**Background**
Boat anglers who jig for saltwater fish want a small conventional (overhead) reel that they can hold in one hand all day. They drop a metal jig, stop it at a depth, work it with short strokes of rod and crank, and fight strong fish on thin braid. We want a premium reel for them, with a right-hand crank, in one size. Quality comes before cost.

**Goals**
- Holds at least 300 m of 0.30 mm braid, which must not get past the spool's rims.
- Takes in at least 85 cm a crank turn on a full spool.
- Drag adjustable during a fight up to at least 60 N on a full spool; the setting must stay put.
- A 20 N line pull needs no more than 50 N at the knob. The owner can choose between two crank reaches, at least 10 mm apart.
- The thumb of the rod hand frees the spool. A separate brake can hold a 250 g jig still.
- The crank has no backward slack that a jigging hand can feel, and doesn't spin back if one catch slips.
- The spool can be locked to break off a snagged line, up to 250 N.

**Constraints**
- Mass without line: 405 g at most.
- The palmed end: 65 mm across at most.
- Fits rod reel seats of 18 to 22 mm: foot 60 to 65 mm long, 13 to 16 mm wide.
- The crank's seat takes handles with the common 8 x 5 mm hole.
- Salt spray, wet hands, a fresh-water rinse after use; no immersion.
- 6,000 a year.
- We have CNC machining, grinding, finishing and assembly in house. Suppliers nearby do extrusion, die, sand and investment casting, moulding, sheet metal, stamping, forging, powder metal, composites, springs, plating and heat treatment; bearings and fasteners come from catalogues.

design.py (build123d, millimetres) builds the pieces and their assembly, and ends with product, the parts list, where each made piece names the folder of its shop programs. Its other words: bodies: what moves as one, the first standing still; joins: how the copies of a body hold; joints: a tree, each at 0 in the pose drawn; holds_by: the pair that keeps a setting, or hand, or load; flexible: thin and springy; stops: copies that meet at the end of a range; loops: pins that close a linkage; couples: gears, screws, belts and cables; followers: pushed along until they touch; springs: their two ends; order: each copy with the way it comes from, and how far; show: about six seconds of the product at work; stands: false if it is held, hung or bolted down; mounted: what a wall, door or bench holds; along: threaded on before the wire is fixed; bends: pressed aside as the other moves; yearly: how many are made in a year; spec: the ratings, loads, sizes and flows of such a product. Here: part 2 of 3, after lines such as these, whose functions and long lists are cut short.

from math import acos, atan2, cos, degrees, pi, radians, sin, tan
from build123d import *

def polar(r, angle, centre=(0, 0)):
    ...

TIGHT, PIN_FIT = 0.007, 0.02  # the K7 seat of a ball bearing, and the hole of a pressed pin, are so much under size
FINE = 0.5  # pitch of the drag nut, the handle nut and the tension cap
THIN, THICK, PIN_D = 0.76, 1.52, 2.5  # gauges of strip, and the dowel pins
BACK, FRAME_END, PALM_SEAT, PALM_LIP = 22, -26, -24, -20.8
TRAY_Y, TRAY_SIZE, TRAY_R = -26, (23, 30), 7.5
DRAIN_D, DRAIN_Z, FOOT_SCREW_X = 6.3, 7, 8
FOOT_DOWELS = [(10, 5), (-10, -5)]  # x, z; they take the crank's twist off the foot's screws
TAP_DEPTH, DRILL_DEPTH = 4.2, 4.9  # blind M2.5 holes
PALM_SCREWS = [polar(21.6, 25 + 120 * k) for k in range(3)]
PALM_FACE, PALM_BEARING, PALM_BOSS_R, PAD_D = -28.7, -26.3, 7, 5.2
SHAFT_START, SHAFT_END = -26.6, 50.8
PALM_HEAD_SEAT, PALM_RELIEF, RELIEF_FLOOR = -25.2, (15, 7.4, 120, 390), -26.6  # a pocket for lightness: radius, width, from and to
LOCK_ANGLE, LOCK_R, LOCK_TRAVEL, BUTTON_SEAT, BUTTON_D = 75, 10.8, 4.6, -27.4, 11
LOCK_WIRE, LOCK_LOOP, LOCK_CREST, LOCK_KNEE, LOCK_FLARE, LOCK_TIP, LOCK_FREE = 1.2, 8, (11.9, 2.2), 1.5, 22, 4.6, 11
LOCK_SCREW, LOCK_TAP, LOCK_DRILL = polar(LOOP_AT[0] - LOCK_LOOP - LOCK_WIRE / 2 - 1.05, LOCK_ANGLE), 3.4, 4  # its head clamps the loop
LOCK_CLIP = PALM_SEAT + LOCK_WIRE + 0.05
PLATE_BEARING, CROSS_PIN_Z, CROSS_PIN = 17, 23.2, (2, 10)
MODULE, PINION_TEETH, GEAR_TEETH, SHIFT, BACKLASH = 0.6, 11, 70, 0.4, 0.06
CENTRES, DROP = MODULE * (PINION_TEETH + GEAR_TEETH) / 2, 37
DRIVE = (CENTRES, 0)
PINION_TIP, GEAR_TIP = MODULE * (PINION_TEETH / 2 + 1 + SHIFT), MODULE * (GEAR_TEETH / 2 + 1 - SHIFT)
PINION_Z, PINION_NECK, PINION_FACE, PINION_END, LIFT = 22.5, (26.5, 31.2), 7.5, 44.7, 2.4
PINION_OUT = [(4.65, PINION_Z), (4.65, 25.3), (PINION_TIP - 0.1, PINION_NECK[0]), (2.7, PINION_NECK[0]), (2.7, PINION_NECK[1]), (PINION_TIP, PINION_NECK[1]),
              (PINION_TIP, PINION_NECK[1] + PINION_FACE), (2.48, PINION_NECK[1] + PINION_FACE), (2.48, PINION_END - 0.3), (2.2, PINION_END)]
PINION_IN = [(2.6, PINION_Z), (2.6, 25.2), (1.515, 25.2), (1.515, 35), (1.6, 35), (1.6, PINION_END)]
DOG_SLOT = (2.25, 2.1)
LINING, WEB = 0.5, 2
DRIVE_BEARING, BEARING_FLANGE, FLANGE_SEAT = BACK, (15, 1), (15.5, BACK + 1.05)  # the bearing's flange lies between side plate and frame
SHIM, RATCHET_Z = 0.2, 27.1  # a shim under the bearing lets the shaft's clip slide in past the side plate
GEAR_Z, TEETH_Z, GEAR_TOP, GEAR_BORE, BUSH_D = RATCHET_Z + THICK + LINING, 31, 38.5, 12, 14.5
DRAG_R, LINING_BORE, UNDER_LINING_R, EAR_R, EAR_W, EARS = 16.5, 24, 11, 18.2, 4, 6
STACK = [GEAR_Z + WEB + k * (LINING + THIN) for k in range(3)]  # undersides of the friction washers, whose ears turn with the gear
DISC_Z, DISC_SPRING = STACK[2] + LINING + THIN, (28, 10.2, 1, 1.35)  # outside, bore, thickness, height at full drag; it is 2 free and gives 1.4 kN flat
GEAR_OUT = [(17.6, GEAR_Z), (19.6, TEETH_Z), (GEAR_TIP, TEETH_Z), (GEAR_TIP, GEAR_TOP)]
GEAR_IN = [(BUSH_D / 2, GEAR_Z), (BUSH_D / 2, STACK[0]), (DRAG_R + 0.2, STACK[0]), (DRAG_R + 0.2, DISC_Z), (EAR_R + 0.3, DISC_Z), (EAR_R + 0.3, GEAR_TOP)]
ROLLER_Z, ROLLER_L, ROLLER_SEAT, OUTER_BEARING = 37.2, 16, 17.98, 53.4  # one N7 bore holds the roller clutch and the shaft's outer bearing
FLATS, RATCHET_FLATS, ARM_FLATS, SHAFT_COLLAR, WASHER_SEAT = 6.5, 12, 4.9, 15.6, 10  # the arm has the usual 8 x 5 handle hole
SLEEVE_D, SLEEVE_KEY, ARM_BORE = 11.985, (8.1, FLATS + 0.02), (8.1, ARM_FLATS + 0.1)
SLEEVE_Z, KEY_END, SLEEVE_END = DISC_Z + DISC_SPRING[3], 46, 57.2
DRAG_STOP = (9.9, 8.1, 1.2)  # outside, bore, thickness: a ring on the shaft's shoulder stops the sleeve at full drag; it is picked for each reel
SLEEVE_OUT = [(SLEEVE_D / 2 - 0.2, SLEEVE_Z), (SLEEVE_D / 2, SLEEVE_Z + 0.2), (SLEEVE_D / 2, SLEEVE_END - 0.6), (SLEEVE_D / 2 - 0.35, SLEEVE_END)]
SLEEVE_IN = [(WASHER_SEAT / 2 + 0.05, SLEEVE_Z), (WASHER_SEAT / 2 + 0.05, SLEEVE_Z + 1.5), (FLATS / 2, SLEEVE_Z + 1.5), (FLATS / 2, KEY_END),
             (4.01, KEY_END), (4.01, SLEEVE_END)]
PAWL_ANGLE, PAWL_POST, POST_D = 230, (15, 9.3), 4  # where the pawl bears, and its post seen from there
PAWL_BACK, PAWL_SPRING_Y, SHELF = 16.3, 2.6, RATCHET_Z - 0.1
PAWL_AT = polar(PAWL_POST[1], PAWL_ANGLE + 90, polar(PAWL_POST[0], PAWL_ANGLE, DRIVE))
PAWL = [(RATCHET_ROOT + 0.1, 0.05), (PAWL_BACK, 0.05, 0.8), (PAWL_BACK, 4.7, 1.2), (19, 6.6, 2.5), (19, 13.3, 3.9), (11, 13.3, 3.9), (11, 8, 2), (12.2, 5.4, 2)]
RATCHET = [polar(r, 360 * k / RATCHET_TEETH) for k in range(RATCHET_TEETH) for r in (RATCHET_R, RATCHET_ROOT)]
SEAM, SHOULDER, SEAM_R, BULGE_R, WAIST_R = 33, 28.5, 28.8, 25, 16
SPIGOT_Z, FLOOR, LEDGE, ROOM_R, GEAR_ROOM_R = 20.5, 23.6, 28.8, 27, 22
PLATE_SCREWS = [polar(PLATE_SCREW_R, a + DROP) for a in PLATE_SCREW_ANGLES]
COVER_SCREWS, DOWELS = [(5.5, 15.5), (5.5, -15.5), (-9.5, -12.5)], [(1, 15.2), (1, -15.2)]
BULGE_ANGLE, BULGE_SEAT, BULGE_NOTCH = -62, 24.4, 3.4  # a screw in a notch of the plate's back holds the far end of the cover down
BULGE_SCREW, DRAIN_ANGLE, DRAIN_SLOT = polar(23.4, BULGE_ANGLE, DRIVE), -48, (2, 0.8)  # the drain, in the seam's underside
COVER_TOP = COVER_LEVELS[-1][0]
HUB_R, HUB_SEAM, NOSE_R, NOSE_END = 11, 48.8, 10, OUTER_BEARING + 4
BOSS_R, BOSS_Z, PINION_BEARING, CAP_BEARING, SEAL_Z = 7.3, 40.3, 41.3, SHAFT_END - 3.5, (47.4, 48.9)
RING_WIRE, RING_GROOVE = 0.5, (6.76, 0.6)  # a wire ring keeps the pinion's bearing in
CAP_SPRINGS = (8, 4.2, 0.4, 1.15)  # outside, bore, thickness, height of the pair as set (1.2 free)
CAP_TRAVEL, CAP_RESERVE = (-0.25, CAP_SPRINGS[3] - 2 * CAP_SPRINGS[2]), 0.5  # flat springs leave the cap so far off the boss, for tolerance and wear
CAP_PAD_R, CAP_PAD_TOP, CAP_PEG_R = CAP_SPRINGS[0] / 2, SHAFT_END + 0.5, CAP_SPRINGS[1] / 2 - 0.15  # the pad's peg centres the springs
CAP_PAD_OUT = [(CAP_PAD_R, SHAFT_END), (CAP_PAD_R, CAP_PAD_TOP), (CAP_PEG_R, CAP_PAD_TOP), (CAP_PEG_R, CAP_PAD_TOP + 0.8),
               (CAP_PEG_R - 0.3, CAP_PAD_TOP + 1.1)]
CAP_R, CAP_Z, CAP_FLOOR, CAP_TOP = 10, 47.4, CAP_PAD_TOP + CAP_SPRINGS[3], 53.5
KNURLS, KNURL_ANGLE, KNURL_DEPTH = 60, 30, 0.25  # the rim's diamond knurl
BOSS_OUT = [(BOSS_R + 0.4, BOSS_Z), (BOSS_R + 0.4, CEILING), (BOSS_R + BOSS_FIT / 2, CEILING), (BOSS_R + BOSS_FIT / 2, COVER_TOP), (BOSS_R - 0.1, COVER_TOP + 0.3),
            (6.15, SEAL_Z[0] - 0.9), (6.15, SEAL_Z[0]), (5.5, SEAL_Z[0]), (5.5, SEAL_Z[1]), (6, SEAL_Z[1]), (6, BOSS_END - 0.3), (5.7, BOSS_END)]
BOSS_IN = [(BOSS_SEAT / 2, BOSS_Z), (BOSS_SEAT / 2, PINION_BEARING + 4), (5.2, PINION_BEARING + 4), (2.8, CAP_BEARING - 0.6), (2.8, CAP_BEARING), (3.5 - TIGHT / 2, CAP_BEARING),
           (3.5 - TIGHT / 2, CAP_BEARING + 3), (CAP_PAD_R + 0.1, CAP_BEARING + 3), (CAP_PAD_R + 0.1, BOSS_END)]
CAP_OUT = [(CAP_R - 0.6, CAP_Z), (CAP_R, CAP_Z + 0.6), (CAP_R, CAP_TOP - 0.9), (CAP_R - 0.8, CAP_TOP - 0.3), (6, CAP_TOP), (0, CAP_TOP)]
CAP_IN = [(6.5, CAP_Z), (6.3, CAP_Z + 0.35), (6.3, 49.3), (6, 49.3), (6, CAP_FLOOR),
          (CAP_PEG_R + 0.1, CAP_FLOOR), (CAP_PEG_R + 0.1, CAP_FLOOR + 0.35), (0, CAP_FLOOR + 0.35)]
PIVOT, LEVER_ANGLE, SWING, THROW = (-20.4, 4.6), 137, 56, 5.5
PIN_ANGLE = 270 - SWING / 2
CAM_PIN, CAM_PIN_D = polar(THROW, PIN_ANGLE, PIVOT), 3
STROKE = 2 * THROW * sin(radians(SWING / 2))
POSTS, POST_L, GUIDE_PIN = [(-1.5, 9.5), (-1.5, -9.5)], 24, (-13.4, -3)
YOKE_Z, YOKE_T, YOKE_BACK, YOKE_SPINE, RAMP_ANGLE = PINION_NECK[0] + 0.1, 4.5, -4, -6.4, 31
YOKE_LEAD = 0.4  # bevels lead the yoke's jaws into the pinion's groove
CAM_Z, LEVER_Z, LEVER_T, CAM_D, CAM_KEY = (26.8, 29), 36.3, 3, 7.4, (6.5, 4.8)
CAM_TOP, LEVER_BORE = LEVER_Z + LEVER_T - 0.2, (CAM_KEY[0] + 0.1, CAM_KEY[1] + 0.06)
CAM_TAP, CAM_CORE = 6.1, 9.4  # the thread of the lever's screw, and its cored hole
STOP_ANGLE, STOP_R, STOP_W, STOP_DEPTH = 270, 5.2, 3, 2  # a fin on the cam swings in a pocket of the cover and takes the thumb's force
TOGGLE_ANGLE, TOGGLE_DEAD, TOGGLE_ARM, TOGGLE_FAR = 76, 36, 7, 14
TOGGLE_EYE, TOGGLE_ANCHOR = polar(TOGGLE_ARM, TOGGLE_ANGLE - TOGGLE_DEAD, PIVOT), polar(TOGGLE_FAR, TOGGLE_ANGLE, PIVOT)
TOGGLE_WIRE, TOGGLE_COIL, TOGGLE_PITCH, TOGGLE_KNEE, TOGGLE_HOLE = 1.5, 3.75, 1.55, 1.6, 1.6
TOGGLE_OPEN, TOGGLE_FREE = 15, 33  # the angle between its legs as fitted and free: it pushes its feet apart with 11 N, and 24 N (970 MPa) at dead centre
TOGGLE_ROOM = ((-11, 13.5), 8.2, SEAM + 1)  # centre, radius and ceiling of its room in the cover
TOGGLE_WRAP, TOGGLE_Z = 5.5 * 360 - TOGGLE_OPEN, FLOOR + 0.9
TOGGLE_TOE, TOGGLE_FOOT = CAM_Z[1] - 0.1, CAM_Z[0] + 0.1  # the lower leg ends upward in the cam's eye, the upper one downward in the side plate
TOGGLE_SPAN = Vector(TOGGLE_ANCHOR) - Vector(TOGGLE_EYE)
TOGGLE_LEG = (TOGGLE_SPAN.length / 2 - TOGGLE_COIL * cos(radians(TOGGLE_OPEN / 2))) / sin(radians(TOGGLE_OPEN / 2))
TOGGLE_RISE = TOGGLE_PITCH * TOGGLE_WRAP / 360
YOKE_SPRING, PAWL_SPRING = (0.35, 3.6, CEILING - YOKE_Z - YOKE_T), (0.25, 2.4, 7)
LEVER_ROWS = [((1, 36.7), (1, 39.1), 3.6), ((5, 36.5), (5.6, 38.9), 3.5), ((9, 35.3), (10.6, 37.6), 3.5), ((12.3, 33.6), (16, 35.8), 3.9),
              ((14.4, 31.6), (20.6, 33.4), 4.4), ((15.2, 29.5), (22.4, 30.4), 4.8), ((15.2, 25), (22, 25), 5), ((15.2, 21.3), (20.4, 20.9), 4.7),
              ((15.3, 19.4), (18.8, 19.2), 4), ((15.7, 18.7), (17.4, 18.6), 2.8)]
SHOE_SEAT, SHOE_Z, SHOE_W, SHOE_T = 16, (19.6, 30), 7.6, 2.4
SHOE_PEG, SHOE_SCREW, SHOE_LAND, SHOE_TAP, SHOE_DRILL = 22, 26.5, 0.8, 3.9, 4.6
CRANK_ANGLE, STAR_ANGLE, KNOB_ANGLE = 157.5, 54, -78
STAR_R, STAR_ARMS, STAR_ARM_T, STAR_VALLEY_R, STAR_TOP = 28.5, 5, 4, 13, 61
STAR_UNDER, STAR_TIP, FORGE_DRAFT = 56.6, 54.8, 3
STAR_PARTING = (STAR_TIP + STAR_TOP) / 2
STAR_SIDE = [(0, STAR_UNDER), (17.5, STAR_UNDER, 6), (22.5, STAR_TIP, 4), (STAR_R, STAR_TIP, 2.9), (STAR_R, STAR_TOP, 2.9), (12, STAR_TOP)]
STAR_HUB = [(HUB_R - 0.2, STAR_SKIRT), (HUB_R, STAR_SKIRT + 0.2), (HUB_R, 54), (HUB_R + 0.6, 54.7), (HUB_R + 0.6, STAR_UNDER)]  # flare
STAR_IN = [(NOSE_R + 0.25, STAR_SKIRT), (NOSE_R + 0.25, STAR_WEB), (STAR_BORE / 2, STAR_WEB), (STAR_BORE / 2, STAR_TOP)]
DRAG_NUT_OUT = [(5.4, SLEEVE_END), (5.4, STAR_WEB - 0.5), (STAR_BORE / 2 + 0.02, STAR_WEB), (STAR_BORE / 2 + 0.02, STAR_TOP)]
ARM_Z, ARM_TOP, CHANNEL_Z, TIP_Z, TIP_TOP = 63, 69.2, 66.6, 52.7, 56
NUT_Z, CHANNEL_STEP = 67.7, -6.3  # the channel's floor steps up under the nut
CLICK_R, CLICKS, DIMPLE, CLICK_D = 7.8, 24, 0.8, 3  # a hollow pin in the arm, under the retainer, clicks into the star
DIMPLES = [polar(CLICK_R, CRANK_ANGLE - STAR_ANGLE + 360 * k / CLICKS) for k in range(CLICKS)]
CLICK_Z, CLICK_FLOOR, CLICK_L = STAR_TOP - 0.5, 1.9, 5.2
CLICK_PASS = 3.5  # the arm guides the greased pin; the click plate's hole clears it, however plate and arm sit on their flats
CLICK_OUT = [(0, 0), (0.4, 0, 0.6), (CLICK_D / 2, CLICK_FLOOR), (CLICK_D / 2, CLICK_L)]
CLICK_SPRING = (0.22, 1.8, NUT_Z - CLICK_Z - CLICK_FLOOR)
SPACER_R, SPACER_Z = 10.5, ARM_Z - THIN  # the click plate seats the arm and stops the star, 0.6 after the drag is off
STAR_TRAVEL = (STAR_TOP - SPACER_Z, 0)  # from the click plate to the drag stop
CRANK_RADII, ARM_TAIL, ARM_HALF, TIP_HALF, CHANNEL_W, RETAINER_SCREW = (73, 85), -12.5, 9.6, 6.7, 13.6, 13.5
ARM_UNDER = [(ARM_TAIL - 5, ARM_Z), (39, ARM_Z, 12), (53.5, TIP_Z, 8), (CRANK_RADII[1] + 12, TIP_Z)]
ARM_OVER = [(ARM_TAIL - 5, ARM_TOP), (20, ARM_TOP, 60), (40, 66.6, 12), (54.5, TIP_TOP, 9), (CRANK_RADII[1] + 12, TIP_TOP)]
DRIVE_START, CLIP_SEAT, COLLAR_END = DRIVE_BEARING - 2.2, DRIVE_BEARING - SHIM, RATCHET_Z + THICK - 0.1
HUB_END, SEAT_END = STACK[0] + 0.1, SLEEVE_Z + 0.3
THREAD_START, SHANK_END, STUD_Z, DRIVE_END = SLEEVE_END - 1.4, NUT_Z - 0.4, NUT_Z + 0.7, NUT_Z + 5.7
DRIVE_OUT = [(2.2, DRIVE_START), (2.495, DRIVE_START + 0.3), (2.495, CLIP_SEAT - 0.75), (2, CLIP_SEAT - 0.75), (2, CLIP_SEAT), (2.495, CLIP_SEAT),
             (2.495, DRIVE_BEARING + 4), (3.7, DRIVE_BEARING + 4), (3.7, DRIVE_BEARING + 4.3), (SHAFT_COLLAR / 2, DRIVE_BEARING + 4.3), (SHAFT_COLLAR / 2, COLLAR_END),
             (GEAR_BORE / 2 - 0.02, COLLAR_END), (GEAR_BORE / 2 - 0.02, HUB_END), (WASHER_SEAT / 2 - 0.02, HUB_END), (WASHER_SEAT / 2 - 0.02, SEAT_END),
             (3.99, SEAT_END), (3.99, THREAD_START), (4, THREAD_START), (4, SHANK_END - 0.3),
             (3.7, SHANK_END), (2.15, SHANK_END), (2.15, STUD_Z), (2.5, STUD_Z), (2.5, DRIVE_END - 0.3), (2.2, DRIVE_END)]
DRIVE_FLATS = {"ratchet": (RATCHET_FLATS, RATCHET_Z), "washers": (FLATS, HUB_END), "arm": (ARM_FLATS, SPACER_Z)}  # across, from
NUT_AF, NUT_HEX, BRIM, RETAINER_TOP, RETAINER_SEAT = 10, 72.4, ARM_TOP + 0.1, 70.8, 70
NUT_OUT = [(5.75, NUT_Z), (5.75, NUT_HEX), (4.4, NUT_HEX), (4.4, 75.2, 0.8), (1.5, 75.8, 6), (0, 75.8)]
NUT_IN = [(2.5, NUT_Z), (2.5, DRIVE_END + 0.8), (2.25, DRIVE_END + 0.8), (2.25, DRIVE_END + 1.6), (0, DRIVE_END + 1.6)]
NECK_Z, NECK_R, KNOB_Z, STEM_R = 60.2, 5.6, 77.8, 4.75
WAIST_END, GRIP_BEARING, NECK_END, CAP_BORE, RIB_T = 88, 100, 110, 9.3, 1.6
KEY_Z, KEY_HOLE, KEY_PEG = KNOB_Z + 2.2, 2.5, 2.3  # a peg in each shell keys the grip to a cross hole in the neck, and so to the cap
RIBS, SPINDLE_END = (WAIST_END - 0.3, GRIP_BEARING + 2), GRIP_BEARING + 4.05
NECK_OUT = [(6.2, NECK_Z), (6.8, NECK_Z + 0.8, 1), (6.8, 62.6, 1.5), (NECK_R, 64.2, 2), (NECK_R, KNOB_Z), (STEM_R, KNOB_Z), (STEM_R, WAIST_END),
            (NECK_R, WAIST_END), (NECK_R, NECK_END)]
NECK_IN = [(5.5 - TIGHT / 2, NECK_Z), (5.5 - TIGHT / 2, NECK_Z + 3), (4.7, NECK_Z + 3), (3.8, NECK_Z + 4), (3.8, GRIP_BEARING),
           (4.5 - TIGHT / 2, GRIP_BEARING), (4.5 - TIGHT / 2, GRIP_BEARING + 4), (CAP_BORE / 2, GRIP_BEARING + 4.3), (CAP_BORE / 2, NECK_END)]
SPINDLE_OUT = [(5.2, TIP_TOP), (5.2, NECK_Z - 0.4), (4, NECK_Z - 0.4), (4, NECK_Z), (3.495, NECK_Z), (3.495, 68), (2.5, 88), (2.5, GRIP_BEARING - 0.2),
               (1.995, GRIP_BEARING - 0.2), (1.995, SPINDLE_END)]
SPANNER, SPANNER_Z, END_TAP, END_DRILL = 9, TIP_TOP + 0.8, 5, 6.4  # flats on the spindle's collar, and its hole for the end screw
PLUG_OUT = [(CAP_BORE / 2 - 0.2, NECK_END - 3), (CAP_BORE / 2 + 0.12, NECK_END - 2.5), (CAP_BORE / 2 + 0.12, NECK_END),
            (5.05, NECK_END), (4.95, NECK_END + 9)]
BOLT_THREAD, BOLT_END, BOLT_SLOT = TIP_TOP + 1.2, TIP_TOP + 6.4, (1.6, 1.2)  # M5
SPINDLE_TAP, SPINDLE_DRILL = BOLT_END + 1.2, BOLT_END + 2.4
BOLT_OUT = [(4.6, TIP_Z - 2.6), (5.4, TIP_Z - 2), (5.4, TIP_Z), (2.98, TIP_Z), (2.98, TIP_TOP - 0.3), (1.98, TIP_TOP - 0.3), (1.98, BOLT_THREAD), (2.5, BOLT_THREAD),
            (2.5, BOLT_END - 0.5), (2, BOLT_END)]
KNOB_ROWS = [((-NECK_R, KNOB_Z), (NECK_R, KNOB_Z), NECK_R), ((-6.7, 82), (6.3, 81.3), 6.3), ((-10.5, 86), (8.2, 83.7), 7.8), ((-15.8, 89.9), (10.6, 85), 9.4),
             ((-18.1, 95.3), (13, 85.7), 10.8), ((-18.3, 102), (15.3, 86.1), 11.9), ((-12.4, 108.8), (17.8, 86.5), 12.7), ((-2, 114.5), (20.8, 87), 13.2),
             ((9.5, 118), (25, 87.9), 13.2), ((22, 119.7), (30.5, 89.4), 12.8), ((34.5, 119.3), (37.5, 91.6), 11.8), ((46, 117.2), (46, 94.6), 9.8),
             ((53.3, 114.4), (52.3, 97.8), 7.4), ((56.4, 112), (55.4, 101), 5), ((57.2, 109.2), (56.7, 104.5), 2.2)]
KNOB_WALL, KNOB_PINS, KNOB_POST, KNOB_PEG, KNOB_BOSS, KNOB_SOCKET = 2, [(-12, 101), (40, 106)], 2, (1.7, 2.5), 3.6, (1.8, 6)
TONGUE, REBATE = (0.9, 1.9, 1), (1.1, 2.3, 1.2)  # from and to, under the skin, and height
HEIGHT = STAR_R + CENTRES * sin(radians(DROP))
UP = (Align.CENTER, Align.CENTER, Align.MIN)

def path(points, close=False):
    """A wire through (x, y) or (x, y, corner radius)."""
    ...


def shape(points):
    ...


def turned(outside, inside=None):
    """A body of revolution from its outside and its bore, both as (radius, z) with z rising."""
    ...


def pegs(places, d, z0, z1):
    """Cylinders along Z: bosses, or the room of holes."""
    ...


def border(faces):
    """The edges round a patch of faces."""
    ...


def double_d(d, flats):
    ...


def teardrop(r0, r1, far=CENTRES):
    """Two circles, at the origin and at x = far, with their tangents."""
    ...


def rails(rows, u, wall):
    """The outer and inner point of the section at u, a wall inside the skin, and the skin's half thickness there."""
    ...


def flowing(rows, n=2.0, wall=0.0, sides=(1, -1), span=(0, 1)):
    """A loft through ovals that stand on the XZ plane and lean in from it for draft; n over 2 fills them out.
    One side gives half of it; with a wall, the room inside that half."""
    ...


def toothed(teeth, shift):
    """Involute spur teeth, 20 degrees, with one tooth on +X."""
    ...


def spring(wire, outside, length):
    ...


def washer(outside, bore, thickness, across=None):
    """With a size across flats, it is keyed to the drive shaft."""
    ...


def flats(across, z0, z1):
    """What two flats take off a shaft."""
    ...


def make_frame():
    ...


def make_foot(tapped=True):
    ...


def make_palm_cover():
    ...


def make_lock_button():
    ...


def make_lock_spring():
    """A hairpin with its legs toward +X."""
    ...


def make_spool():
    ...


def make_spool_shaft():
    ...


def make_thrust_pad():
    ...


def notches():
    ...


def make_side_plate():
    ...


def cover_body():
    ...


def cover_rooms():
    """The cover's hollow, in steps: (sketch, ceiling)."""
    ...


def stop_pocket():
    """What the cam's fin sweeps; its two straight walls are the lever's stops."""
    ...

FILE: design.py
def make_gear_cover():
    with BuildPart() as cover:
        add(cover_body())
        add(pegs([DRIVE], 2 * HUB_R, COVER_TOP, HUB_SEAM) + pegs([DRIVE], 2 * NOSE_R, HUB_SEAM, NOSE_END))
        for room, top in cover_rooms():
            extrude(Pos(0, 0, SEAM) * room, top - SEAM, dir=(0, 0, 1), mode=Mode.SUBTRACT)
        extrude(Pos(0, 0, SEAM) * notches(), 6, mode=Mode.SUBTRACT)
        extrude(Pos(0, 0, SEAM) * stop_pocket(), STOP_DEPTH, dir=(0, 0, 1), mode=Mode.SUBTRACT)
        for places, d, z0, z1 in (([(0, 0)], 2 * BOSS_R, SEAM, 60), ([DRIVE], ROLLER_SEAT, SEAM, 60), ([PIVOT], CAM_D + 0.1, SEAM, 60), ([PIVOT], 10, LEVER_Z - 0.1, 60),
                                  ([TOGGLE_ROOM[0]], 2 * TOGGLE_ROOM[1], SEAM, TOGGLE_ROOM[2]), (POSTS, PIN_D + 0.2, SEAM, SPIGOT_Z + POST_L + 0.3),
                                  (DOWELS, PIN_D + PIN_FIT, SEAM, SEAM + 3.6), (COVER_SCREWS, 2.5, SEAM, SEAM + TAP_DEPTH), (COVER_SCREWS, 2.05, SEAM, SEAM + DRILL_DEPTH),
                                  ([BULGE_SCREW], 1.6, SEAM, SEAM + TAP_DEPTH), ([BULGE_SCREW], 1.25, SEAM, SEAM + DRILL_DEPTH)):
            add(pegs(places, d, z0, z1), mode=Mode.SUBTRACT)
    return cover.part


def make_cap_boss():
    with BuildPart() as boss:
        add(turned(BOSS_OUT, BOSS_IN))
        add(pegs([(0, 0)], 2 * RING_GROOVE[0], PINION_BEARING - RING_GROOVE[1], PINION_BEARING), mode=Mode.SUBTRACT)
    return boss.part


def make_cap_pad():
    return turned(CAP_PAD_OUT)


def make_tension_cap():
    with BuildPart() as cap:
        add(turned(CAP_OUT, CAP_IN))
        for hand in (1, -1):
            with Locations((0, 0, (CAP_Z + CAP_TOP) / 2)), PolarLocations(CAP_R, KNURLS, 90 / KNURLS * hand), Locations(Rot(hand * KNURL_ANGLE, 0, 0)):
                Box(KNURL_DEPTH * 2 ** 0.5, KNURL_DEPTH * 2 ** 0.5, 8, rotation=(0, 0, 45), mode=Mode.SUBTRACT)
    return cap.part


# ---------------------------------------------------------------- free-spool clutch
def make_pinion():
    with BuildPart() as pinion:
        add(turned([(r + 0.1 * (r == PINION_TIP), z) for r, z in PINION_OUT], PINION_IN))
        with BuildSketch(Plane.XY.offset(PINION_NECK[1])):
            Circle(PINION_TIP + 1)
            add(toothed(PINION_TEETH, SHIFT), mode=Mode.SUBTRACT)
        extrude(amount=PINION_FACE, mode=Mode.SUBTRACT)
        with Locations((0, 0, PINION_Z)):
            Box(DOG_SLOT[0], 12, DOG_SLOT[1], align=UP, mode=Mode.SUBTRACT)
    return pinion.part


def make_yoke():
    (u, v), jaw = POSTS[0], 2.9
    half = [(u + 2.5, jaw, 0.5), (u + 2.5, v + 2.5, 2.4), (YOKE_BACK, v + 2.5, 2.4), (YOKE_BACK, 4.5, 0.4), (YOKE_SPINE, 3, 2)]
    with BuildPart() as yoke:
        with BuildSketch(Plane.XY.offset(YOKE_Z)):
            add(shape([(-jaw, 0), (-jaw, jaw, jaw - 0.05), *half, *[(x, -y, r) for x, y, r in half[::-1]], (-jaw, -jaw, jaw - 0.05)]))
        extrude(amount=YOKE_T)
        for z, side in ((YOKE_Z, 1), (YOKE_Z + YOKE_T, -1)):
            add(across([(u + 2.5, z), (u + 2.5 - YOKE_LEAD, z), (u + 2.5, z + side * YOKE_LEAD)]), mode=Mode.SUBTRACT)
        add(pegs(POSTS, PIN_D + 0.25, YOKE_Z, SEAM), mode=Mode.SUBTRACT)
        for side in (1, -1):
            with BuildSketch(Plane.XZ.offset(4.9 * side)):
                add(shape([(YOKE_BACK + 1, YOKE_Z), (YOKE_BACK - 2, YOKE_Z + 3 * tan(radians(RAMP_ANGLE))), (YOKE_BACK - 2, YOKE_Z)]))
            extrude(amount=10 * side, mode=Mode.SUBTRACT)
    return yoke.part


def make_slide():
    inner, outer, (pin, _), jaw, foot = 5.2, POSTS[0][1] - PIN_D / 2 - 0.1, CAM_PIN, CAM_PIN_D / 2 + 0.1, YOKE_BACK + 0.9
    with BuildPart() as slide:
        with BuildSketch(Plane.XY.offset(FLOOR)):
            add(shape([(1.5, inner), (1.5, outer, 1), (-14, outer, 2), (-14, 1.8, 2), (pin + jaw, 1.8), (pin + jaw, -2.7, 1), (pin - jaw, -2.7, 1), (pin - jaw, 1.8),
                       (pin - 3, 1.8, 0.5), (pin - 3, -4, 2), (-20, -outer, 2), (1.5, -outer, 1), (1.5, -inner), (-10.5, -inner, 2), (-10.5, inner, 2)]))
            with Locations((GUIDE_PIN[0] - STROKE / 2, GUIDE_PIN[1])):
                SlotOverall(STROKE + PIN_D + 0.8, PIN_D + 0.2, mode=Mode.SUBTRACT)
        extrude(amount=YOKE_Z - FLOOR)
        top = foot - LIFT / tan(radians(RAMP_ANGLE))
        for y in (outer, -inner):
            with BuildSketch(Plane.XZ.offset(-y)):
                add(shape([(foot, YOKE_Z), (top, YOKE_Z + LIFT), (top - 3, YOKE_Z + LIFT), (top - 3.3, YOKE_Z)]))
            extrude(amount=outer - inner)
    return slide.part


def make_clutch_cam(tapped=True):
    with BuildPart() as cam:
        with BuildSketch(Plane.XY.offset(CAM_Z[0])):
            add(teardrop(4.2, 2.2, THROW), rotation=PIN_ANGLE)
            add(teardrop(4.1, 2, TOGGLE_ARM), rotation=TOGGLE_ANGLE - TOGGLE_DEAD)
            add(teardrop(4, 1.9, STOP_R), rotation=STOP_ANGLE)
        extrude(amount=CAM_Z[1] - CAM_Z[0])
        add(turned([(1.43, SPIGOT_Z + 0.5), (1.45, FLOOR + 0.05), (2.1, FLOOR + 0.05), (2.2, CAM_Z[0]), (CAM_D / 2 + 0.04, CAM_Z[0]), (CAM_D / 2 - 0.01, LEVER_Z)]))
        extrude(Pos(0, 0, LEVER_Z) * Rot(0, 0, LEVER_ANGLE) * double_d(*CAM_KEY), CAM_TOP - LEVER_Z)
        add(pegs([polar(THROW, PIN_ANGLE)], CAM_PIN_D, FLOOR + 0.4, CAM_Z[0]))
        with BuildSketch(Plane.XY.offset(CAM_Z[1])):
            with Locations(polar(STOP_R / 2, STOP_ANGLE)):
                SlotCenterToCenter(STOP_R, STOP_W, STOP_ANGLE)
        extrude(amount=SEAM + STOP_DEPTH - 0.2 - CAM_Z[1], taper=0.7)
        add(pegs([polar(TOGGLE_ARM, TOGGLE_ANGLE - TOGGLE_DEAD)], TOGGLE_HOLE, *CAM_Z) + pegs([(0, 0)], 2.5, CAM_TOP - CAM_CORE, CAM_TOP), mode=Mode.SUBTRACT)
        if tapped:
            add(pegs([(0, 0)], 3, CAM_TOP - CAM_TAP, CAM_TOP), mode=Mode.SUBTRACT)
    return cam.part

def make_toggle_spring():
    """A hairpin about its coil, with the feet toward +X."""
    r = TOGGLE_WIRE / 2
    with BuildPart() as hairpin:
        add(turned([(TOGGLE_COIL + r + 0.02, TOGGLE_Z - r - 0.02), (TOGGLE_COIL + r + 0.02, TOGGLE_Z + TOGGLE_RISE + r + 0.02)],
                   [(TOGGLE_COIL - r - 0.02, TOGGLE_Z - r - 0.02), (TOGGLE_COIL - r - 0.02, TOGGLE_Z + TOGGLE_RISE + r + 0.02)]))
        for side, z, end in ((1, TOGGLE_Z, TOGGLE_TOE), (-1, TOGGLE_Z + TOGGLE_RISE, TOGGLE_FOOT)):
            leg = Rot(0, 0, side * TOGGLE_OPEN / 2) * Pos(0, side * TOGGLE_COIL) * Rot(90, 0, 0) * path([(0, z), (TOGGLE_LEG, z, TOGGLE_KNEE), (TOGGLE_LEG, end)])
            with BuildSketch(Plane(leg @ 0, z_dir=leg % 0)):
                Circle(r)
            sweep(path=leg)
    return hairpin.part

def make_clutch_lever(bored=True):
    with BuildPart() as lever:
        add(flowing(LEVER_ROWS, 2.8))
        with Locations((0, 0, LEVER_Z)):
            Cylinder(4.6, LEVER_T, align=UP, rotation=(0, 0, 90))
        with Locations((SHOE_SEAT, 0, SHOE_Z[1] + 0.1)):
            Box(5, 20, 20, align=(Align.MAX, Align.CENTER, Align.MAX), mode=Mode.SUBTRACT)
        if bored:
            extrude(Pos(0, 0, LEVER_Z - 1) * double_d(*LEVER_BORE), LEVER_T + 2, mode=Mode.SUBTRACT)
            add([shoe_pin(SHOE_PEG, 2, 0, 2.5), shoe_pin(SHOE_SCREW, 2, 0, SHOE_TAP), shoe_pin(SHOE_SCREW, 1.6, 0, SHOE_DRILL)], mode=Mode.SUBTRACT)
    return lever.part


def shoe_pin(z, d, x0, x1):
    """A cylinder square to the shoe's seat, measured from it."""
    return Solid.make_cylinder(d / 2, x1 - x0, Plane((SHOE_SEAT + x0, 0, z), z_dir=(1, 0, 0)))


def make_lever_shoe():
    with BuildPart() as shoe:
        with BuildSketch(Plane.YZ.offset(SHOE_SEAT)):
            with Locations((0, sum(SHOE_Z) / 2)):
                RectangleRounded(SHOE_W, SHOE_Z[1] - SHOE_Z[0], 1.2)
        extrude(amount=-SHOE_T, taper=1)
        fillet(shoe.edges().group_by(Axis.X)[0], 0.8)
        add(shoe_pin(SHOE_PEG, 1.8, 0, 2))
        add([shoe_pin(SHOE_SCREW, 2.3, -SHOE_T, 0), shoe_pin(SHOE_SCREW, 4.3, -SHOE_T, -SHOE_LAND)], mode=Mode.SUBTRACT)
    return shoe.part


# ---------------------------------------------------------------- drive and drag
def make_drive_shaft():
    with BuildPart() as shaft:
        add(turned(DRIVE_OUT))
        for size, z in DRIVE_FLATS.values():
            add(flats(size, z, SHANK_END), mode=Mode.SUBTRACT)
    return shaft.part


def make_ratchet():
    with BuildPart() as ratchet:
        with BuildSketch():
            add(shape(RATCHET), rotation=PAWL_ANGLE - CRANK_ANGLE - DROP)
            add(double_d(SHAFT_COLLAR + 0.1, RATCHET_FLATS + 0.1), mode=Mode.SUBTRACT)
        extrude(amount=THICK)
    return ratchet.part


def make_pawl():
    with BuildPart() as pawl:
        with BuildSketch():
            add(shape(PAWL))
            with Locations(PAWL_POST):
                Circle(POST_D / 2 + 0.075, mode=Mode.SUBTRACT)
        extrude(amount=THICK)
    return pawl.part


def ear_slots():
    with BuildSketch() as slots:
        with PolarLocations(EAR_R - 3, EARS):
            RectangleRounded(6.4, EAR_W + 0.3, 1.3)
    return slots.sketch


def make_main_gear():
    with BuildPart() as gear:
        add(turned([(r + 0.1 * (r == GEAR_TIP), z) for r, z in GEAR_OUT], GEAR_IN))
        extrude(Pos(0, 0, GEAR_Z) * toothed(GEAR_TEETH, -SHIFT), GEAR_TOP - GEAR_Z, dir=(0, 0, 1), mode=Mode.INTERSECT)
        extrude(Pos(0, 0, STACK[0]) * ear_slots(), DISC_Z - STACK[0], mode=Mode.SUBTRACT)
    return gear.part


def make_gear_bush():
    return washer(BUSH_D + 0.04, GEAR_BORE + 0.02, WEB)


def make_friction_washer():
    with BuildPart() as lining:
        with BuildSketch():
            Circle(DRAG_R)
            with PolarLocations(EAR_R - 3, EARS):
                RectangleRounded(6, EAR_W, 1.2)
            Circle(LINING_BORE / 2, mode=Mode.SUBTRACT)
        extrude(amount=LINING)
    return lining.part


def make_gear_washer():
    return washer(2 * UNDER_LINING_R, GEAR_BORE + 0.3, LINING)


def make_keyed_washer():
    return washer(2 * DRAG_R, WASHER_SEAT + 0.1, THIN, FLATS)


def make_clutch_sleeve():
    with BuildPart() as sleeve:
        add(turned(SLEEVE_OUT, SLEEVE_IN))
        extrude(Pos(0, 0, SLEEVE_Z) * double_d(*SLEEVE_KEY), KEY_END + 0.5 - SLEEVE_Z, mode=Mode.SUBTRACT)
    return sleeve.part


def make_drag_stop():
    return washer(*DRAG_STOP)


def star_arms():
    """The five arms, drafted both ways from the parting, with their edges rounded."""
    half = STAR_ARM_T / 2
    corners = [[*[polar(side * half, a + 90, polar(STAR_R + 3, a)) for side in (-1, 1)],
                (*polar(half / sin(pi / STAR_ARMS), a + 180 / STAR_ARMS), STAR_VALLEY_R)] for a in range(0, 360, 360 // STAR_ARMS)]
    with BuildPart() as arms:
        with BuildSketch(Plane.XY.offset(STAR_PARTING)):
            add(shape(sum(corners, [])))
        extrude(amount=10, both=True, taper=FORGE_DRAFT)
        add(turned(STAR_SIDE, [(0, STAR_TOP)]), rotation=(0, 0, 180 / STAR_ARMS), mode=Mode.INTERSECT)
        fillet(border([f for f in arms.faces() if abs(abs(f.normal_at().Z) - sin(radians(FORGE_DRAFT))) < 0.002]), 0.9)
    return arms.part


def make_drag_star():
    with BuildPart() as star:
        add([star_arms(), turned(STAR_HUB)])
        add(turned(STAR_IN), mode=Mode.SUBTRACT)
        with Locations(*[(*p, STAR_TOP - DIMPLE) for p in DIMPLES]):
            Cone(0, DIMPLE, DIMPLE, align=UP, mode=Mode.SUBTRACT)
    return star.part


def make_drag_nut():
    return turned(DRAG_NUT_OUT, [(4, SLEEVE_END), (4, STAR_TOP)])


def make_click_plate():
    with BuildPart() as plate:
        add(washer(2 * SPACER_R, 8.1, THIN, ARM_FLATS))
        add(pegs([(CLICK_R, 0)], CLICK_PASS, 0, THIN), mode=Mode.SUBTRACT)
    return plate.part


def make_click_pin():
    return turned(CLICK_OUT, [(0, CLICK_FLOOR), (1, CLICK_FLOOR), (1, CLICK_L)])


# ---------------------------------------------------------------- crank and knob
def across(points):
    """A side view in X and Z, drawn out to both sides."""
    return extrude(Plane.XZ * shape(points), 30, both=True, mode=Mode.PRIVATE)


def arm_forging():
    with BuildPart() as arm:
        for z in (TIP_Z - 1, ARM_TOP + 1):
            lean = (z - TIP_Z) * tan(radians(FORGE_DRAFT))
            tail, hub, tip, end = ARM_TAIL - 0.6 + lean, ARM_HALF - lean, TIP_HALF - lean, CRANK_RADII[1] + TIP_HALF - lean
            side = [(tail, hub, 2.8 - lean), (12, hub, 100), (55, tip, 100), (end, tip, tip - 0.1)]
            with BuildSketch(Plane.XY.offset(z)):
                add(shape([(tail, 0), *side, *[(x, -y, r) for x, y, r in side[::-1]]]))
        loft(ruled=True)
        add(across(ARM_UNDER + ARM_OVER[::-1]), mode=Mode.INTERSECT)
        fillet(border([f for f in arm.faces() if f.normal_at().Z > 0.5]), 1.1)
    return arm.part


def channels(play=0.0):
    """The retainer's bed and its deeper tail: (outline, floor)."""
    half, start = CHANNEL_W / 2 - play, ARM_TAIL + 0.5 if play else ARM_TAIL - 12
    return [(shape([(start, 0), (start, -half, 1), (end - play, -half, r), (end - play, half, r), (start, half, 1)]), floor)
            for end, r, floor in ((RETAINER_SCREW + 4, half - 0.1, NUT_Z), (CHANNEL_STEP, 4.2, CHANNEL_Z))]


def make_crank_arm():
    with BuildPart() as arm:
        add(arm_forging())
        for outline, floor in channels():
            extrude(Pos(0, 0, floor) * outline, 5, mode=Mode.SUBTRACT)
        extrude(Pos(0, 0, ARM_Z) * double_d(*ARM_BORE), 5, mode=Mode.SUBTRACT)
        add(pegs([(r, 0) for r in CRANK_RADII], 6, TIP_Z, TIP_TOP) + pegs([(RETAINER_SCREW, 0)], 2, ARM_Z, NUT_Z), mode=Mode.SUBTRACT)
        add(pegs([(CLICK_R, 0)], CLICK_D + 0.1, ARM_Z, NUT_Z), mode=Mode.SUBTRACT)
    return arm.part


def make_handle_nut():
    with BuildPart() as nut:
        add(turned(NUT_OUT, NUT_IN))
        with BuildSketch(Plane.XY.offset(NUT_Z)):
            RegularPolygon(NUT_AF / 2, 6, major_radius=False)
        extrude(amount=10, mode=Mode.INTERSECT)
    return nut.part


def make_nut_retainer():
    with BuildPart() as retainer:
        for outline, floor in channels(0.1):
            extrude(Pos(0, 0, floor) * outline, RETAINER_TOP - floor)
        add(turned([(8.5, BRIM), (8.3, 72, 3), (5.2, 74.6, 1), (4, 74.6)]))
        with Locations((RETAINER_SCREW, 0, BRIM)):
            Cone(3.6, 3.2, 3, align=UP)
        with BuildSketch(Plane.XY.offset(NUT_Z)):
            for angle in (0, 30):  # twelve points, to take the nut as it is tightened
                RegularPolygon(NUT_AF / 2 + 0.2, 6, major_radius=False, rotation=angle)
        extrude(amount=NUT_HEX + 0.1 - NUT_Z, taper=1, mode=Mode.SUBTRACT)
        add(pegs([(0, 0)], 9, NUT_Z, 80) + pegs([(RETAINER_SCREW, 0)], 2.2, NUT_Z, 80) + pegs([(RETAINER_SCREW, 0)], 4.3, RETAINER_SEAT, 80), mode=Mode.SUBTRACT)
    return retainer.part


def make_knob_spindle():
    with BuildPart() as spindle:
        add(turned(SPINDLE_OUT))
        add(pegs([(0, 0)], 5, TIP_TOP, SPINDLE_TAP) + pegs([(0, 0)], 4.2, TIP_TOP, SPINDLE_DRILL), mode=Mode.SUBTRACT)
        add(pegs([(0, 0)], 2.5, SPINDLE_END - END_TAP, SPINDLE_END) + pegs([(0, 0)], 2.05, SPINDLE_END - END_DRILL, SPINDLE_END), mode=Mode.SUBTRACT)
        add(flats(SPANNER, SPANNER_Z, NECK_Z), mode=Mode.SUBTRACT)
    return spindle.part


def make_knob_bolt():
    with BuildPart() as bolt:
        add(turned(BOLT_OUT))
        with Locations((0, 0, BOLT_OUT[0][1])):
            Box(12, *BOLT_SLOT, align=UP, mode=Mode.SUBTRACT)
    return bolt.part


def make_knob_neck():
    with BuildPart() as neck:
        add(turned(NECK_OUT, NECK_IN))
        with Locations(Plane((0, 0, KEY_Z), z_dir=(0, 1, 0))):
            Hole(KEY_HOLE / 2)
    return neck.part


def knob_room(post):
    """The hollow of the grip's +Y half round its ribs and posts, and the seat of neck and cap round the key's peg."""
    with BuildPart() as room:
        add(flowing(KNOB_ROWS, wall=KNOB_WALL, sides=[1], span=(0.1, 0.91)))
        for z in RIBS:
            with BuildSketch(Plane((0, -1, z), (1, 0, 0), (0, 1, 0))):
                Rectangle(15, RIB_T)
            extrude(amount=15, taper=-0.6, mode=Mode.SUBTRACT)
        with Locations(*[Plane((x, -1, z), z_dir=(0, 1, 0)) for x, z in KNOB_PINS]):
            Cone(post / 2, post / 2 + 0.15, 15, align=UP, mode=Mode.SUBTRACT)
    peg = Solid.make_cylinder(KEY_PEG / 2, 2, Plane((0, STEM_R - 1.2, KEY_Z), z_dir=(0, 1, 0)))
    return room.part, Rot(0, 0, -90) * turned([(r + 0.02, z) for r, z in NECK_OUT[5:] + PLUG_OUT[3:]]) - peg


def knob_shell(post):
    with BuildPart() as shell:
        add(flowing(KNOB_ROWS, sides=[1]))
        for room in knob_room(post):
            add(room, mode=Mode.SUBTRACT)
    return shell.part


def knob_joint(pins, tongue):
    """What stands out from the seam toward -Y: two pins, and a tongue along the wall, broken at the cap."""
    (d, length), (*depths, height) = pins, tongue
    solids = [Solid.make_cone(d / 2, d / 2 - 0.01 * length, length, Plane((x, 0, z), z_dir=(0, -1, 0))) for x, z in KNOB_PINS]
    for rail, start, end in ((0, 0.12, 0.44), (0, 0.57, 0.89), (1, 0.14, 0.89)):
        steps = [start + (end - start) * k / 24 for k in range(25)]
        a, b = (Edge.make_spline([rails(KNOB_ROWS, u, depth)[rail] for u in steps]) for depth in depths)
        solids.append(Solid.extrude(Face(Wire([a, Edge.make_line(a @ 1, b @ 1), b, Edge.make_line(b @ 0, a @ 0)])), (0, -height, 0)))
    return solids


def make_knob_front():
    with BuildPart() as half:
        add([knob_shell(KNOB_POST), *knob_joint(KNOB_PEG, TONGUE)])
    return half.part

def make_knob_back():
    with BuildPart() as half:
        add(knob_shell(KNOB_BOSS).mirror(Plane.XZ))
        add(knob_joint(KNOB_SOCKET, REBATE), mode=Mode.SUBTRACT)
    return half.part


def cap_hollow():
    return turned([(3.3, PLUG_OUT[0][1]), (3.1, NECK_END + 1.6), (0.5, NECK_END + 2.6)])


def make_knob_cap():
    with BuildPart() as cap:
        add(turned(PLUG_OUT), rotation=(0, 0, 45))
        add(flowing(KNOB_ROWS), mode=Mode.INTERSECT)
        add(cap_hollow(), mode=Mode.SUBTRACT)
    return cap.part


# ---------------------------------------------------------------- bought parts
BEARINGS = {"Spool": ("BEARING 685", 5, 11, 5), "Tip": ("BEARING 683", 3, 7, 3), "Pinion": ("BEARING 695", 5, 13, 4),
            "Plate": ("stainless flanged ball bearing F695 5x13x4, flange 15x1", 5, 13, 4),
            "Cover": ("stainless sealed ball bearing 6701-2RS 12x18x4", 12, 18, 4),
            "Neck": ("stainless ball bearing MR117 7x11x3", 7, 11, 3), "Grip": ("BEARING 684", 4, 9, 4)}


def bearing_ring(name, outer):
    _, bore, outside, width = BEARINGS[name]
    race = bore + 0.32 * (outside - bore)
    ring = washer(outside, race + 0.4, width) if outer else washer(race, bore, width)
    return ring + washer(BEARING_FLANGE[0], outside, BEARING_FLANGE[1]) if outer and name == "Plate" else ring

def screw(d, length, head_d, head_h, drive):
    with BuildPart() as body:
        if drive == "countersunk":
            add(turned([(0.4 * d, -length), (d / 2, 0.1 * d - length), (d / 2, -head_h), (head_d / 2, 0)]))
        else:
            add(turned([(0.38 * d, -length), (d / 2, 0.12 * d - length), (d / 2, 0), (head_d / 2, 0),
                        (head_d / 2, head_h * (0.9 if drive == "socket" else 0.4)), (head_d * (0.45 if drive == "socket" else 0.29), head_h)]))
        with BuildSketch(Plane.XY.offset(0 if drive == "countersunk" else head_h)):
            if drive == "cross":
                Rectangle(d, d / 4)
                Rectangle(d / 4, d)
            else:
                RegularPolygon(1 if d > 2 else 0.75, 6, major_radius=False)
        extrude(amount=-0.55 * head_h, mode=Mode.SUBTRACT)
    return body.part


def dowel(d, length):
    return turned([(0.4 * d, 0), (d / 2, 0.1 * d), (d / 2, length - 0.1 * d), (0.4 * d, length)])


def e_clip(groove, outside, thickness):
    with BuildPart() as clip:
        add(washer(outside, groove, thickness))
        Box(outside, 0.8 * groove, thickness, align=(Align.MIN, Align.CENTER, Align.MIN), mode=Mode.SUBTRACT)
    return clip.part


def wire_ring():
    return revolve(Plane.XZ * Pos(6.5, 0) * Circle(RING_WIRE / 2), Axis.Z, 320)


def disc_spring():
    outside, bore, t, height = DISC_SPRING
    return turned([(outside / 2, 0), (outside / 2, t)], [(bore / 2, height - t), (bore / 2, height)])


def cap_springs():
    """Two discs rim to rim, drawn as one piece"""
    outside, bore, t, height = CAP_SPRINGS
    return turned([(bore / 2, 0), (outside / 2, height / 2 - t), (outside / 2, height / 2 + t), (bore / 2, height)],
                  [(bore / 2, t), (outside / 2 - 0.2, height / 2), (bore / 2, height - t)])


# ---------------------------------------------------------------- assembly
REEL = Location(Plane((0, 0, HEIGHT), (0, -1, 0), (-1, 0, 0)))
BOX = REEL * Rot(0, 0, -DROP)
SHAFT = REEL * Pos(*polar(CENTRES, -DROP))
CRANK, STAR = SHAFT * Rot(0, 0, CRANK_ANGLE), SHAFT * Rot(0, 0, STAR_ANGLE)
GEAR, CATCH = SHAFT * Rot(0, 0, 180 / GEAR_TEETH - DROP), SHAFT * Rot(0, 0, PAWL_ANGLE - DROP)
SPINDLE = CRANK * Pos(CRANK_RADII[1], 0)
KNOB = SPINDLE * Rot(0, 0, KNOB_ANGLE - CRANK_ANGLE)
CAM = BOX * Pos(*PIVOT)
LEVER = CAM * Rot(0, 0, LEVER_ANGLE)
LOCK = REEL * Rot(0, 0, LOCK_ANGLE) * Pos(LOCK_R, 0)
TOGGLE = BOX * Pos(*TOGGLE_EYE) * Rot(0, 0, degrees(atan2(TOGGLE_SPAN.Y, TOGGLE_SPAN.X)) + 90) * Pos(
    TOGGLE_COIL * sin(radians(TOGGLE_OPEN / 2)) - TOGGLE_LEG * cos(radians(TOGGLE_OPEN / 2)), -TOGGLE_SPAN.length / 2)
FLIP = Rot(180, 0, 0)

if __name__ == "__main__":
    inner, outer = ({name: bearing_ring(name, ring) for name in BEARINGS} for ring in (False, True))
    lining, keyed = make_friction_washer(), make_keyed_washer()
    yoke_spring, post, pin = spring(*YOKE_SPRING), dowel(PIN_D, POST_L), dowel(PIN_D, 6)
    plate_screw, cover_screw = screw(2.5, 10, 4.5, 2.5, "socket"), screw(2.5, 16, 5, 2.1, "cross")
    palm_screw, foot_screw = screw(2, 4, 4, 1.6, "cross"), screw(3, 6, 6.72, 1.86, "countersunk")
    assembly = Compound(children=[
        REEL * make_frame(),  # Frame-1
        REEL * make_foot(),  # Foot-1
        *[REEL * Pos(x, TRAY_Y) * Rot(-90, 0, 0) * foot_screw for x in (FOOT_SCREW_X, -FOOT_SCREW_X)],  # Foot screw
        *[REEL * Pos(x, TRAY_Y, z) * Rot(90, 0, 0) * pin for x, z in FOOT_DOWELS],  # Foot dowel
        REEL * make_palm_cover(),  # Palm cover-1
        *[REEL * Pos(*p, PALM_HEAD_SEAT) * FLIP * palm_screw for p in PALM_SCREWS],  # Palm screw
        LOCK * make_lock_button(),  # Lock button-1
        LOCK * Pos(-LOCK_R, 0, PALM_SEAT + LOCK_WIRE / 2) * make_lock_spring(),  # Lock spring-1
        REEL * Pos(*LOCK_SCREW, PALM_SEAT + LOCK_WIRE) * palm_screw,  # Lock screw-1
        LOCK * Pos(0, 0, LOCK_CLIP) * Rot(0, 0, 180) * e_clip(3.2, 7, 0.6),  # Small clip-1
        REEL * Pos(0, 0, SHAFT_START - THIN) * make_thrust_pad(),  # Thrust pad-1
        REEL * make_cap_pad(),  # Cap pad-1
        REEL * Pos(0, 0, CAP_PAD_TOP) * cap_springs(),  # Cap springs-1
        REEL * Rot(0, 0, LOCK_ANGLE) * make_spool(),  # Spool-1
        BOX * make_spool_shaft(),  # Spool shaft-1
        BOX * Pos(0, CROSS_PIN[1] / 2, CROSS_PIN_Z) * Rot(90, 0, 0) * dowel(CROSS_PIN[0] + 0.06, CROSS_PIN[1]),  # Cross pin-1
        *[REEL * Pos(0, 0, z) * inner["Spool"] for z in (PALM_BEARING, PLATE_BEARING)],  # Spool bearing inner
        *[REEL * Pos(0, 0, z) * outer["Spool"] for z in (PALM_BEARING, PLATE_BEARING)],  # Spool bearing outer
        REEL * Pos(0, 0, CAP_BEARING) * inner["Tip"],  # Tip bearing inner-1
        REEL * Pos(0, 0, CAP_BEARING) * outer["Tip"],  # Tip bearing outer-1
        REEL * Pos(0, 0, PINION_BEARING) * inner["Pinion"],  # Pinion bearing inner-1
        REEL * Pos(0, 0, PINION_BEARING) * outer["Pinion"],  # Pinion bearing outer-1
        REEL * Pos(0, 0, PINION_BEARING - RING_WIRE / 2) * wire_ring(),  # Wire ring-1
        BOX * make_side_plate(),  # Side plate-1
        *[BOX * Pos(*p, SHOULDER) * plate_screw for p in PLATE_SCREWS],  # Plate screw
        BOX * make_gear_cover(),  # Gear cover-1
        *[BOX * Pos(*p, SPIGOT_Z) * FLIP * cover_screw for p in COVER_SCREWS],  # Cover screw
        BOX * Pos(*BULGE_SCREW, BULGE_SEAT) * FLIP * screw(1.6, 12, 3, 1.6, "socket"),  # Bulge screw-1
        *[BOX * Pos(*p, SEAM - 3.2) * pin for p in DOWELS],  # Dowel
        BOX * Pos(*GUIDE_PIN, SPIGOT_Z) * pin,  # Guide pin-1
        *[BOX * Pos(*p, SPIGOT_Z) * post for p in POSTS],  # Yoke post
        REEL * make_cap_boss(),  # Cap boss-1
        REEL * Pos(0, 0, sum(SEAL_Z) / 2) * Torus(6, 0.5),  # Cap seal-1
        REEL * make_tension_cap(),  # Tension cap-1
        BOX * make_pinion(),  # Pinion-1
        BOX * make_yoke(),  # Yoke-1
        *[BOX * Pos(*p, YOKE_Z + YOKE_T) * yoke_spring for p in POSTS],  # Yoke spring
        BOX * make_slide(),  # Slide-1
        CAM * make_clutch_cam(),  # Clutch cam-1
        TOGGLE * make_toggle_spring(),  # Toggle spring-1
        LEVER * make_clutch_lever(),  # Clutch lever-1
        LEVER * make_lever_shoe(),  # Lever shoe-1
        LEVER * Pos(SHOE_SEAT - SHOE_LAND, 0, SHOE_SCREW) * Rot(0, -90, 0) * palm_screw,  # Shoe screw-1
        LEVER * Pos(0, 0, LEVER_Z + LEVER_T) * washer(7, 3.2, 0.5),  # Lever washer-1
        LEVER * Pos(0, 0, LEVER_Z + LEVER_T + 0.5) * screw(3, 6, 5.7, 1.65, "button"),  # Lever screw-1
        CRANK * make_drive_shaft(),  # Drive shaft-1
        SHAFT * Pos(0, 0, DRIVE_BEARING) * inner["Plate"],  # Plate bearing inner-1
        SHAFT * Pos(0, 0, DRIVE_BEARING) * outer["Plate"],  # Plate bearing outer-1
        SHAFT * Pos(0, 0, CLIP_SEAT) * washer(7, 5, SHIM),  # Shim-1
        BOX * Pos(*DRIVE, CLIP_SEAT - 0.7) * Rot(0, 0, 180) * e_clip(4, 9, 0.7),  # Shaft clip-1
        CRANK * Pos(0, 0, RATCHET_Z) * make_ratchet(),  # Ratchet-1
        CATCH * Pos(0, 0, RATCHET_Z - 0.05) * make_pawl(),  # Pawl-1
        BOX * Pos(*PAWL_AT, GEAR_Z - 6.6) * dowel(POST_D, 6),  # Pawl post-1
        CATCH * Pos(PAWL_BACK, PAWL_SPRING_Y, SHELF + 0.8) * Rot(0, 90, 0) * spring(*PAWL_SPRING),  # Pawl spring-1
        CRANK * Pos(0, 0, RATCHET_Z + THICK) * make_gear_washer(),  # Gear washer-1
        GEAR * make_main_gear(),  # Main gear-1
        GEAR * Pos(0, 0, GEAR_Z) * make_gear_bush(),  # Gear bush-1
        *[GEAR * Pos(0, 0, z) * lining for z in STACK],  # Friction washer
        *[CRANK * Pos(0, 0, z + LINING) * keyed for z in STACK],  # Keyed washer
        CRANK * make_clutch_sleeve(),  # Clutch sleeve-1
        CRANK * Pos(0, 0, SEAT_END) * make_drag_stop(),  # Drag stop-1
        SHAFT * Pos(0, 0, ROLLER_Z) * washer(18, 12, ROLLER_L),  # Roller clutch-1
        SHAFT * Pos(0, 0, OUTER_BEARING) * inner["Cover"],  # Cover bearing inner-1
        SHAFT * Pos(0, 0, OUTER_BEARING) * outer["Cover"],  # Cover bearing outer-1
        SHAFT * Pos(0, 0, DISC_Z) * disc_spring(),  # Disc spring-1
        STAR * make_drag_star(),  # Drag star-1
        STAR * make_drag_nut(),  # Drag nut-1
        CRANK * Pos(0, 0, SPACER_Z) * make_click_plate(),  # Click plate-1
        CRANK * Pos(CLICK_R, 0, CLICK_Z) * make_click_pin(),  # Click pin-1
        CRANK * Pos(CLICK_R, 0, CLICK_Z + CLICK_FLOOR) * spring(*CLICK_SPRING),  # Click spring-1
        CRANK * make_crank_arm(),  # Crank arm-1
        CRANK * make_handle_nut(),  # Handle nut-1
        CRANK * make_nut_retainer(),  # Nut retainer-1
        CRANK * Pos(RETAINER_SCREW, 0, RETAINER_SEAT) * screw(2, 6, 4, 1.6, "cross"),  # Retainer screw-1
        SPINDLE * make_knob_spindle(),  # Knob spindle-1
        SPINDLE * make_knob_bolt(),  # Knob bolt-1
        SPINDLE * Pos(0, 0, NECK_Z) * inner["Neck"],  # Neck bearing inner-1
        SPINDLE * Pos(0, 0, NECK_Z) * outer["Neck"],  # Neck bearing outer-1
        SPINDLE * Pos(0, 0, GRIP_BEARING) * inner["Grip"],  # Grip bearing inner-1
        SPINDLE * Pos(0, 0, GRIP_BEARING) * outer["Grip"],  # Grip bearing outer-1
        SPINDLE * Pos(0, 0, SPINDLE_END) * screw(2.5, 4, 5, 2.1, "cross"),  # Knob screw-1
        KNOB * make_knob_neck(),  # Knob neck-1
        KNOB * make_knob_front(),  # Knob front-1
        KNOB * make_knob_back(),  # Knob back-1
        KNOB * make_knob_cap(),  # Knob cap-1
    ])


def at(place, x=0.0, y=0.0, z=0.0):
    return [round(v, 3) for v in (place * Pos(x, y, z)).position]


def way(place, x=0.0, y=0.0, z=0.0):
    return [round(v, 5) for v in (place * Pos(x, y, z)).position - place.position]


def made(material, finish, *names, **more):
    return {name: {"folder": name.lower().replace(" ", "_"), "material": material, "finish": finish, **more} for name in names}


def thread(male, d, pitch, z0, z1):
    return {"male": male, "d": d, "pitch": pitch, "from": [0, 0, z0], "to": [0, 0, z1]}


def copies(name, count):
    return [f"{name}-{k + 1}" for k in range(count)]


def rings(name, k=1):
    return [f"{name} bearing inner-{k}", f"{name} bearing outer-{k}"]


def put(names, side, travel=30):
    return {"put": [names] if isinstance(names, str) else names, "from": side, "travel": travel}


ALLOY, SPRINGY = "aluminium 6061-T6", "stainless spring steel 301"
HARD = "stainless steel 420"  # tempered under 300 C, to 50 HRC or more, at which it resists salt best
MARINE = "stainless steel 316"  # the turned pieces are of cold-drawn bar, which yields at 380 MPa or more
SILVER, BRIGHT, STAINLESS, POLISHED = "aluminium", "polished aluminium", "stainless steel", "polished stainless steel"
IN, OUT, TOP = [1, 0, 0], [-1, 0, 0], [0, 0, 1]  # toward the palm side, toward the crank, upward
STAR_RANGE, CAP_RANGE = ([round(360 * travel / FINE) for travel in ends] for ends in (STAR_TRAVEL, CAP_TRAVEL))
product = {
    "name": "Star-drag jigging reel",
    "yearly": 6000,
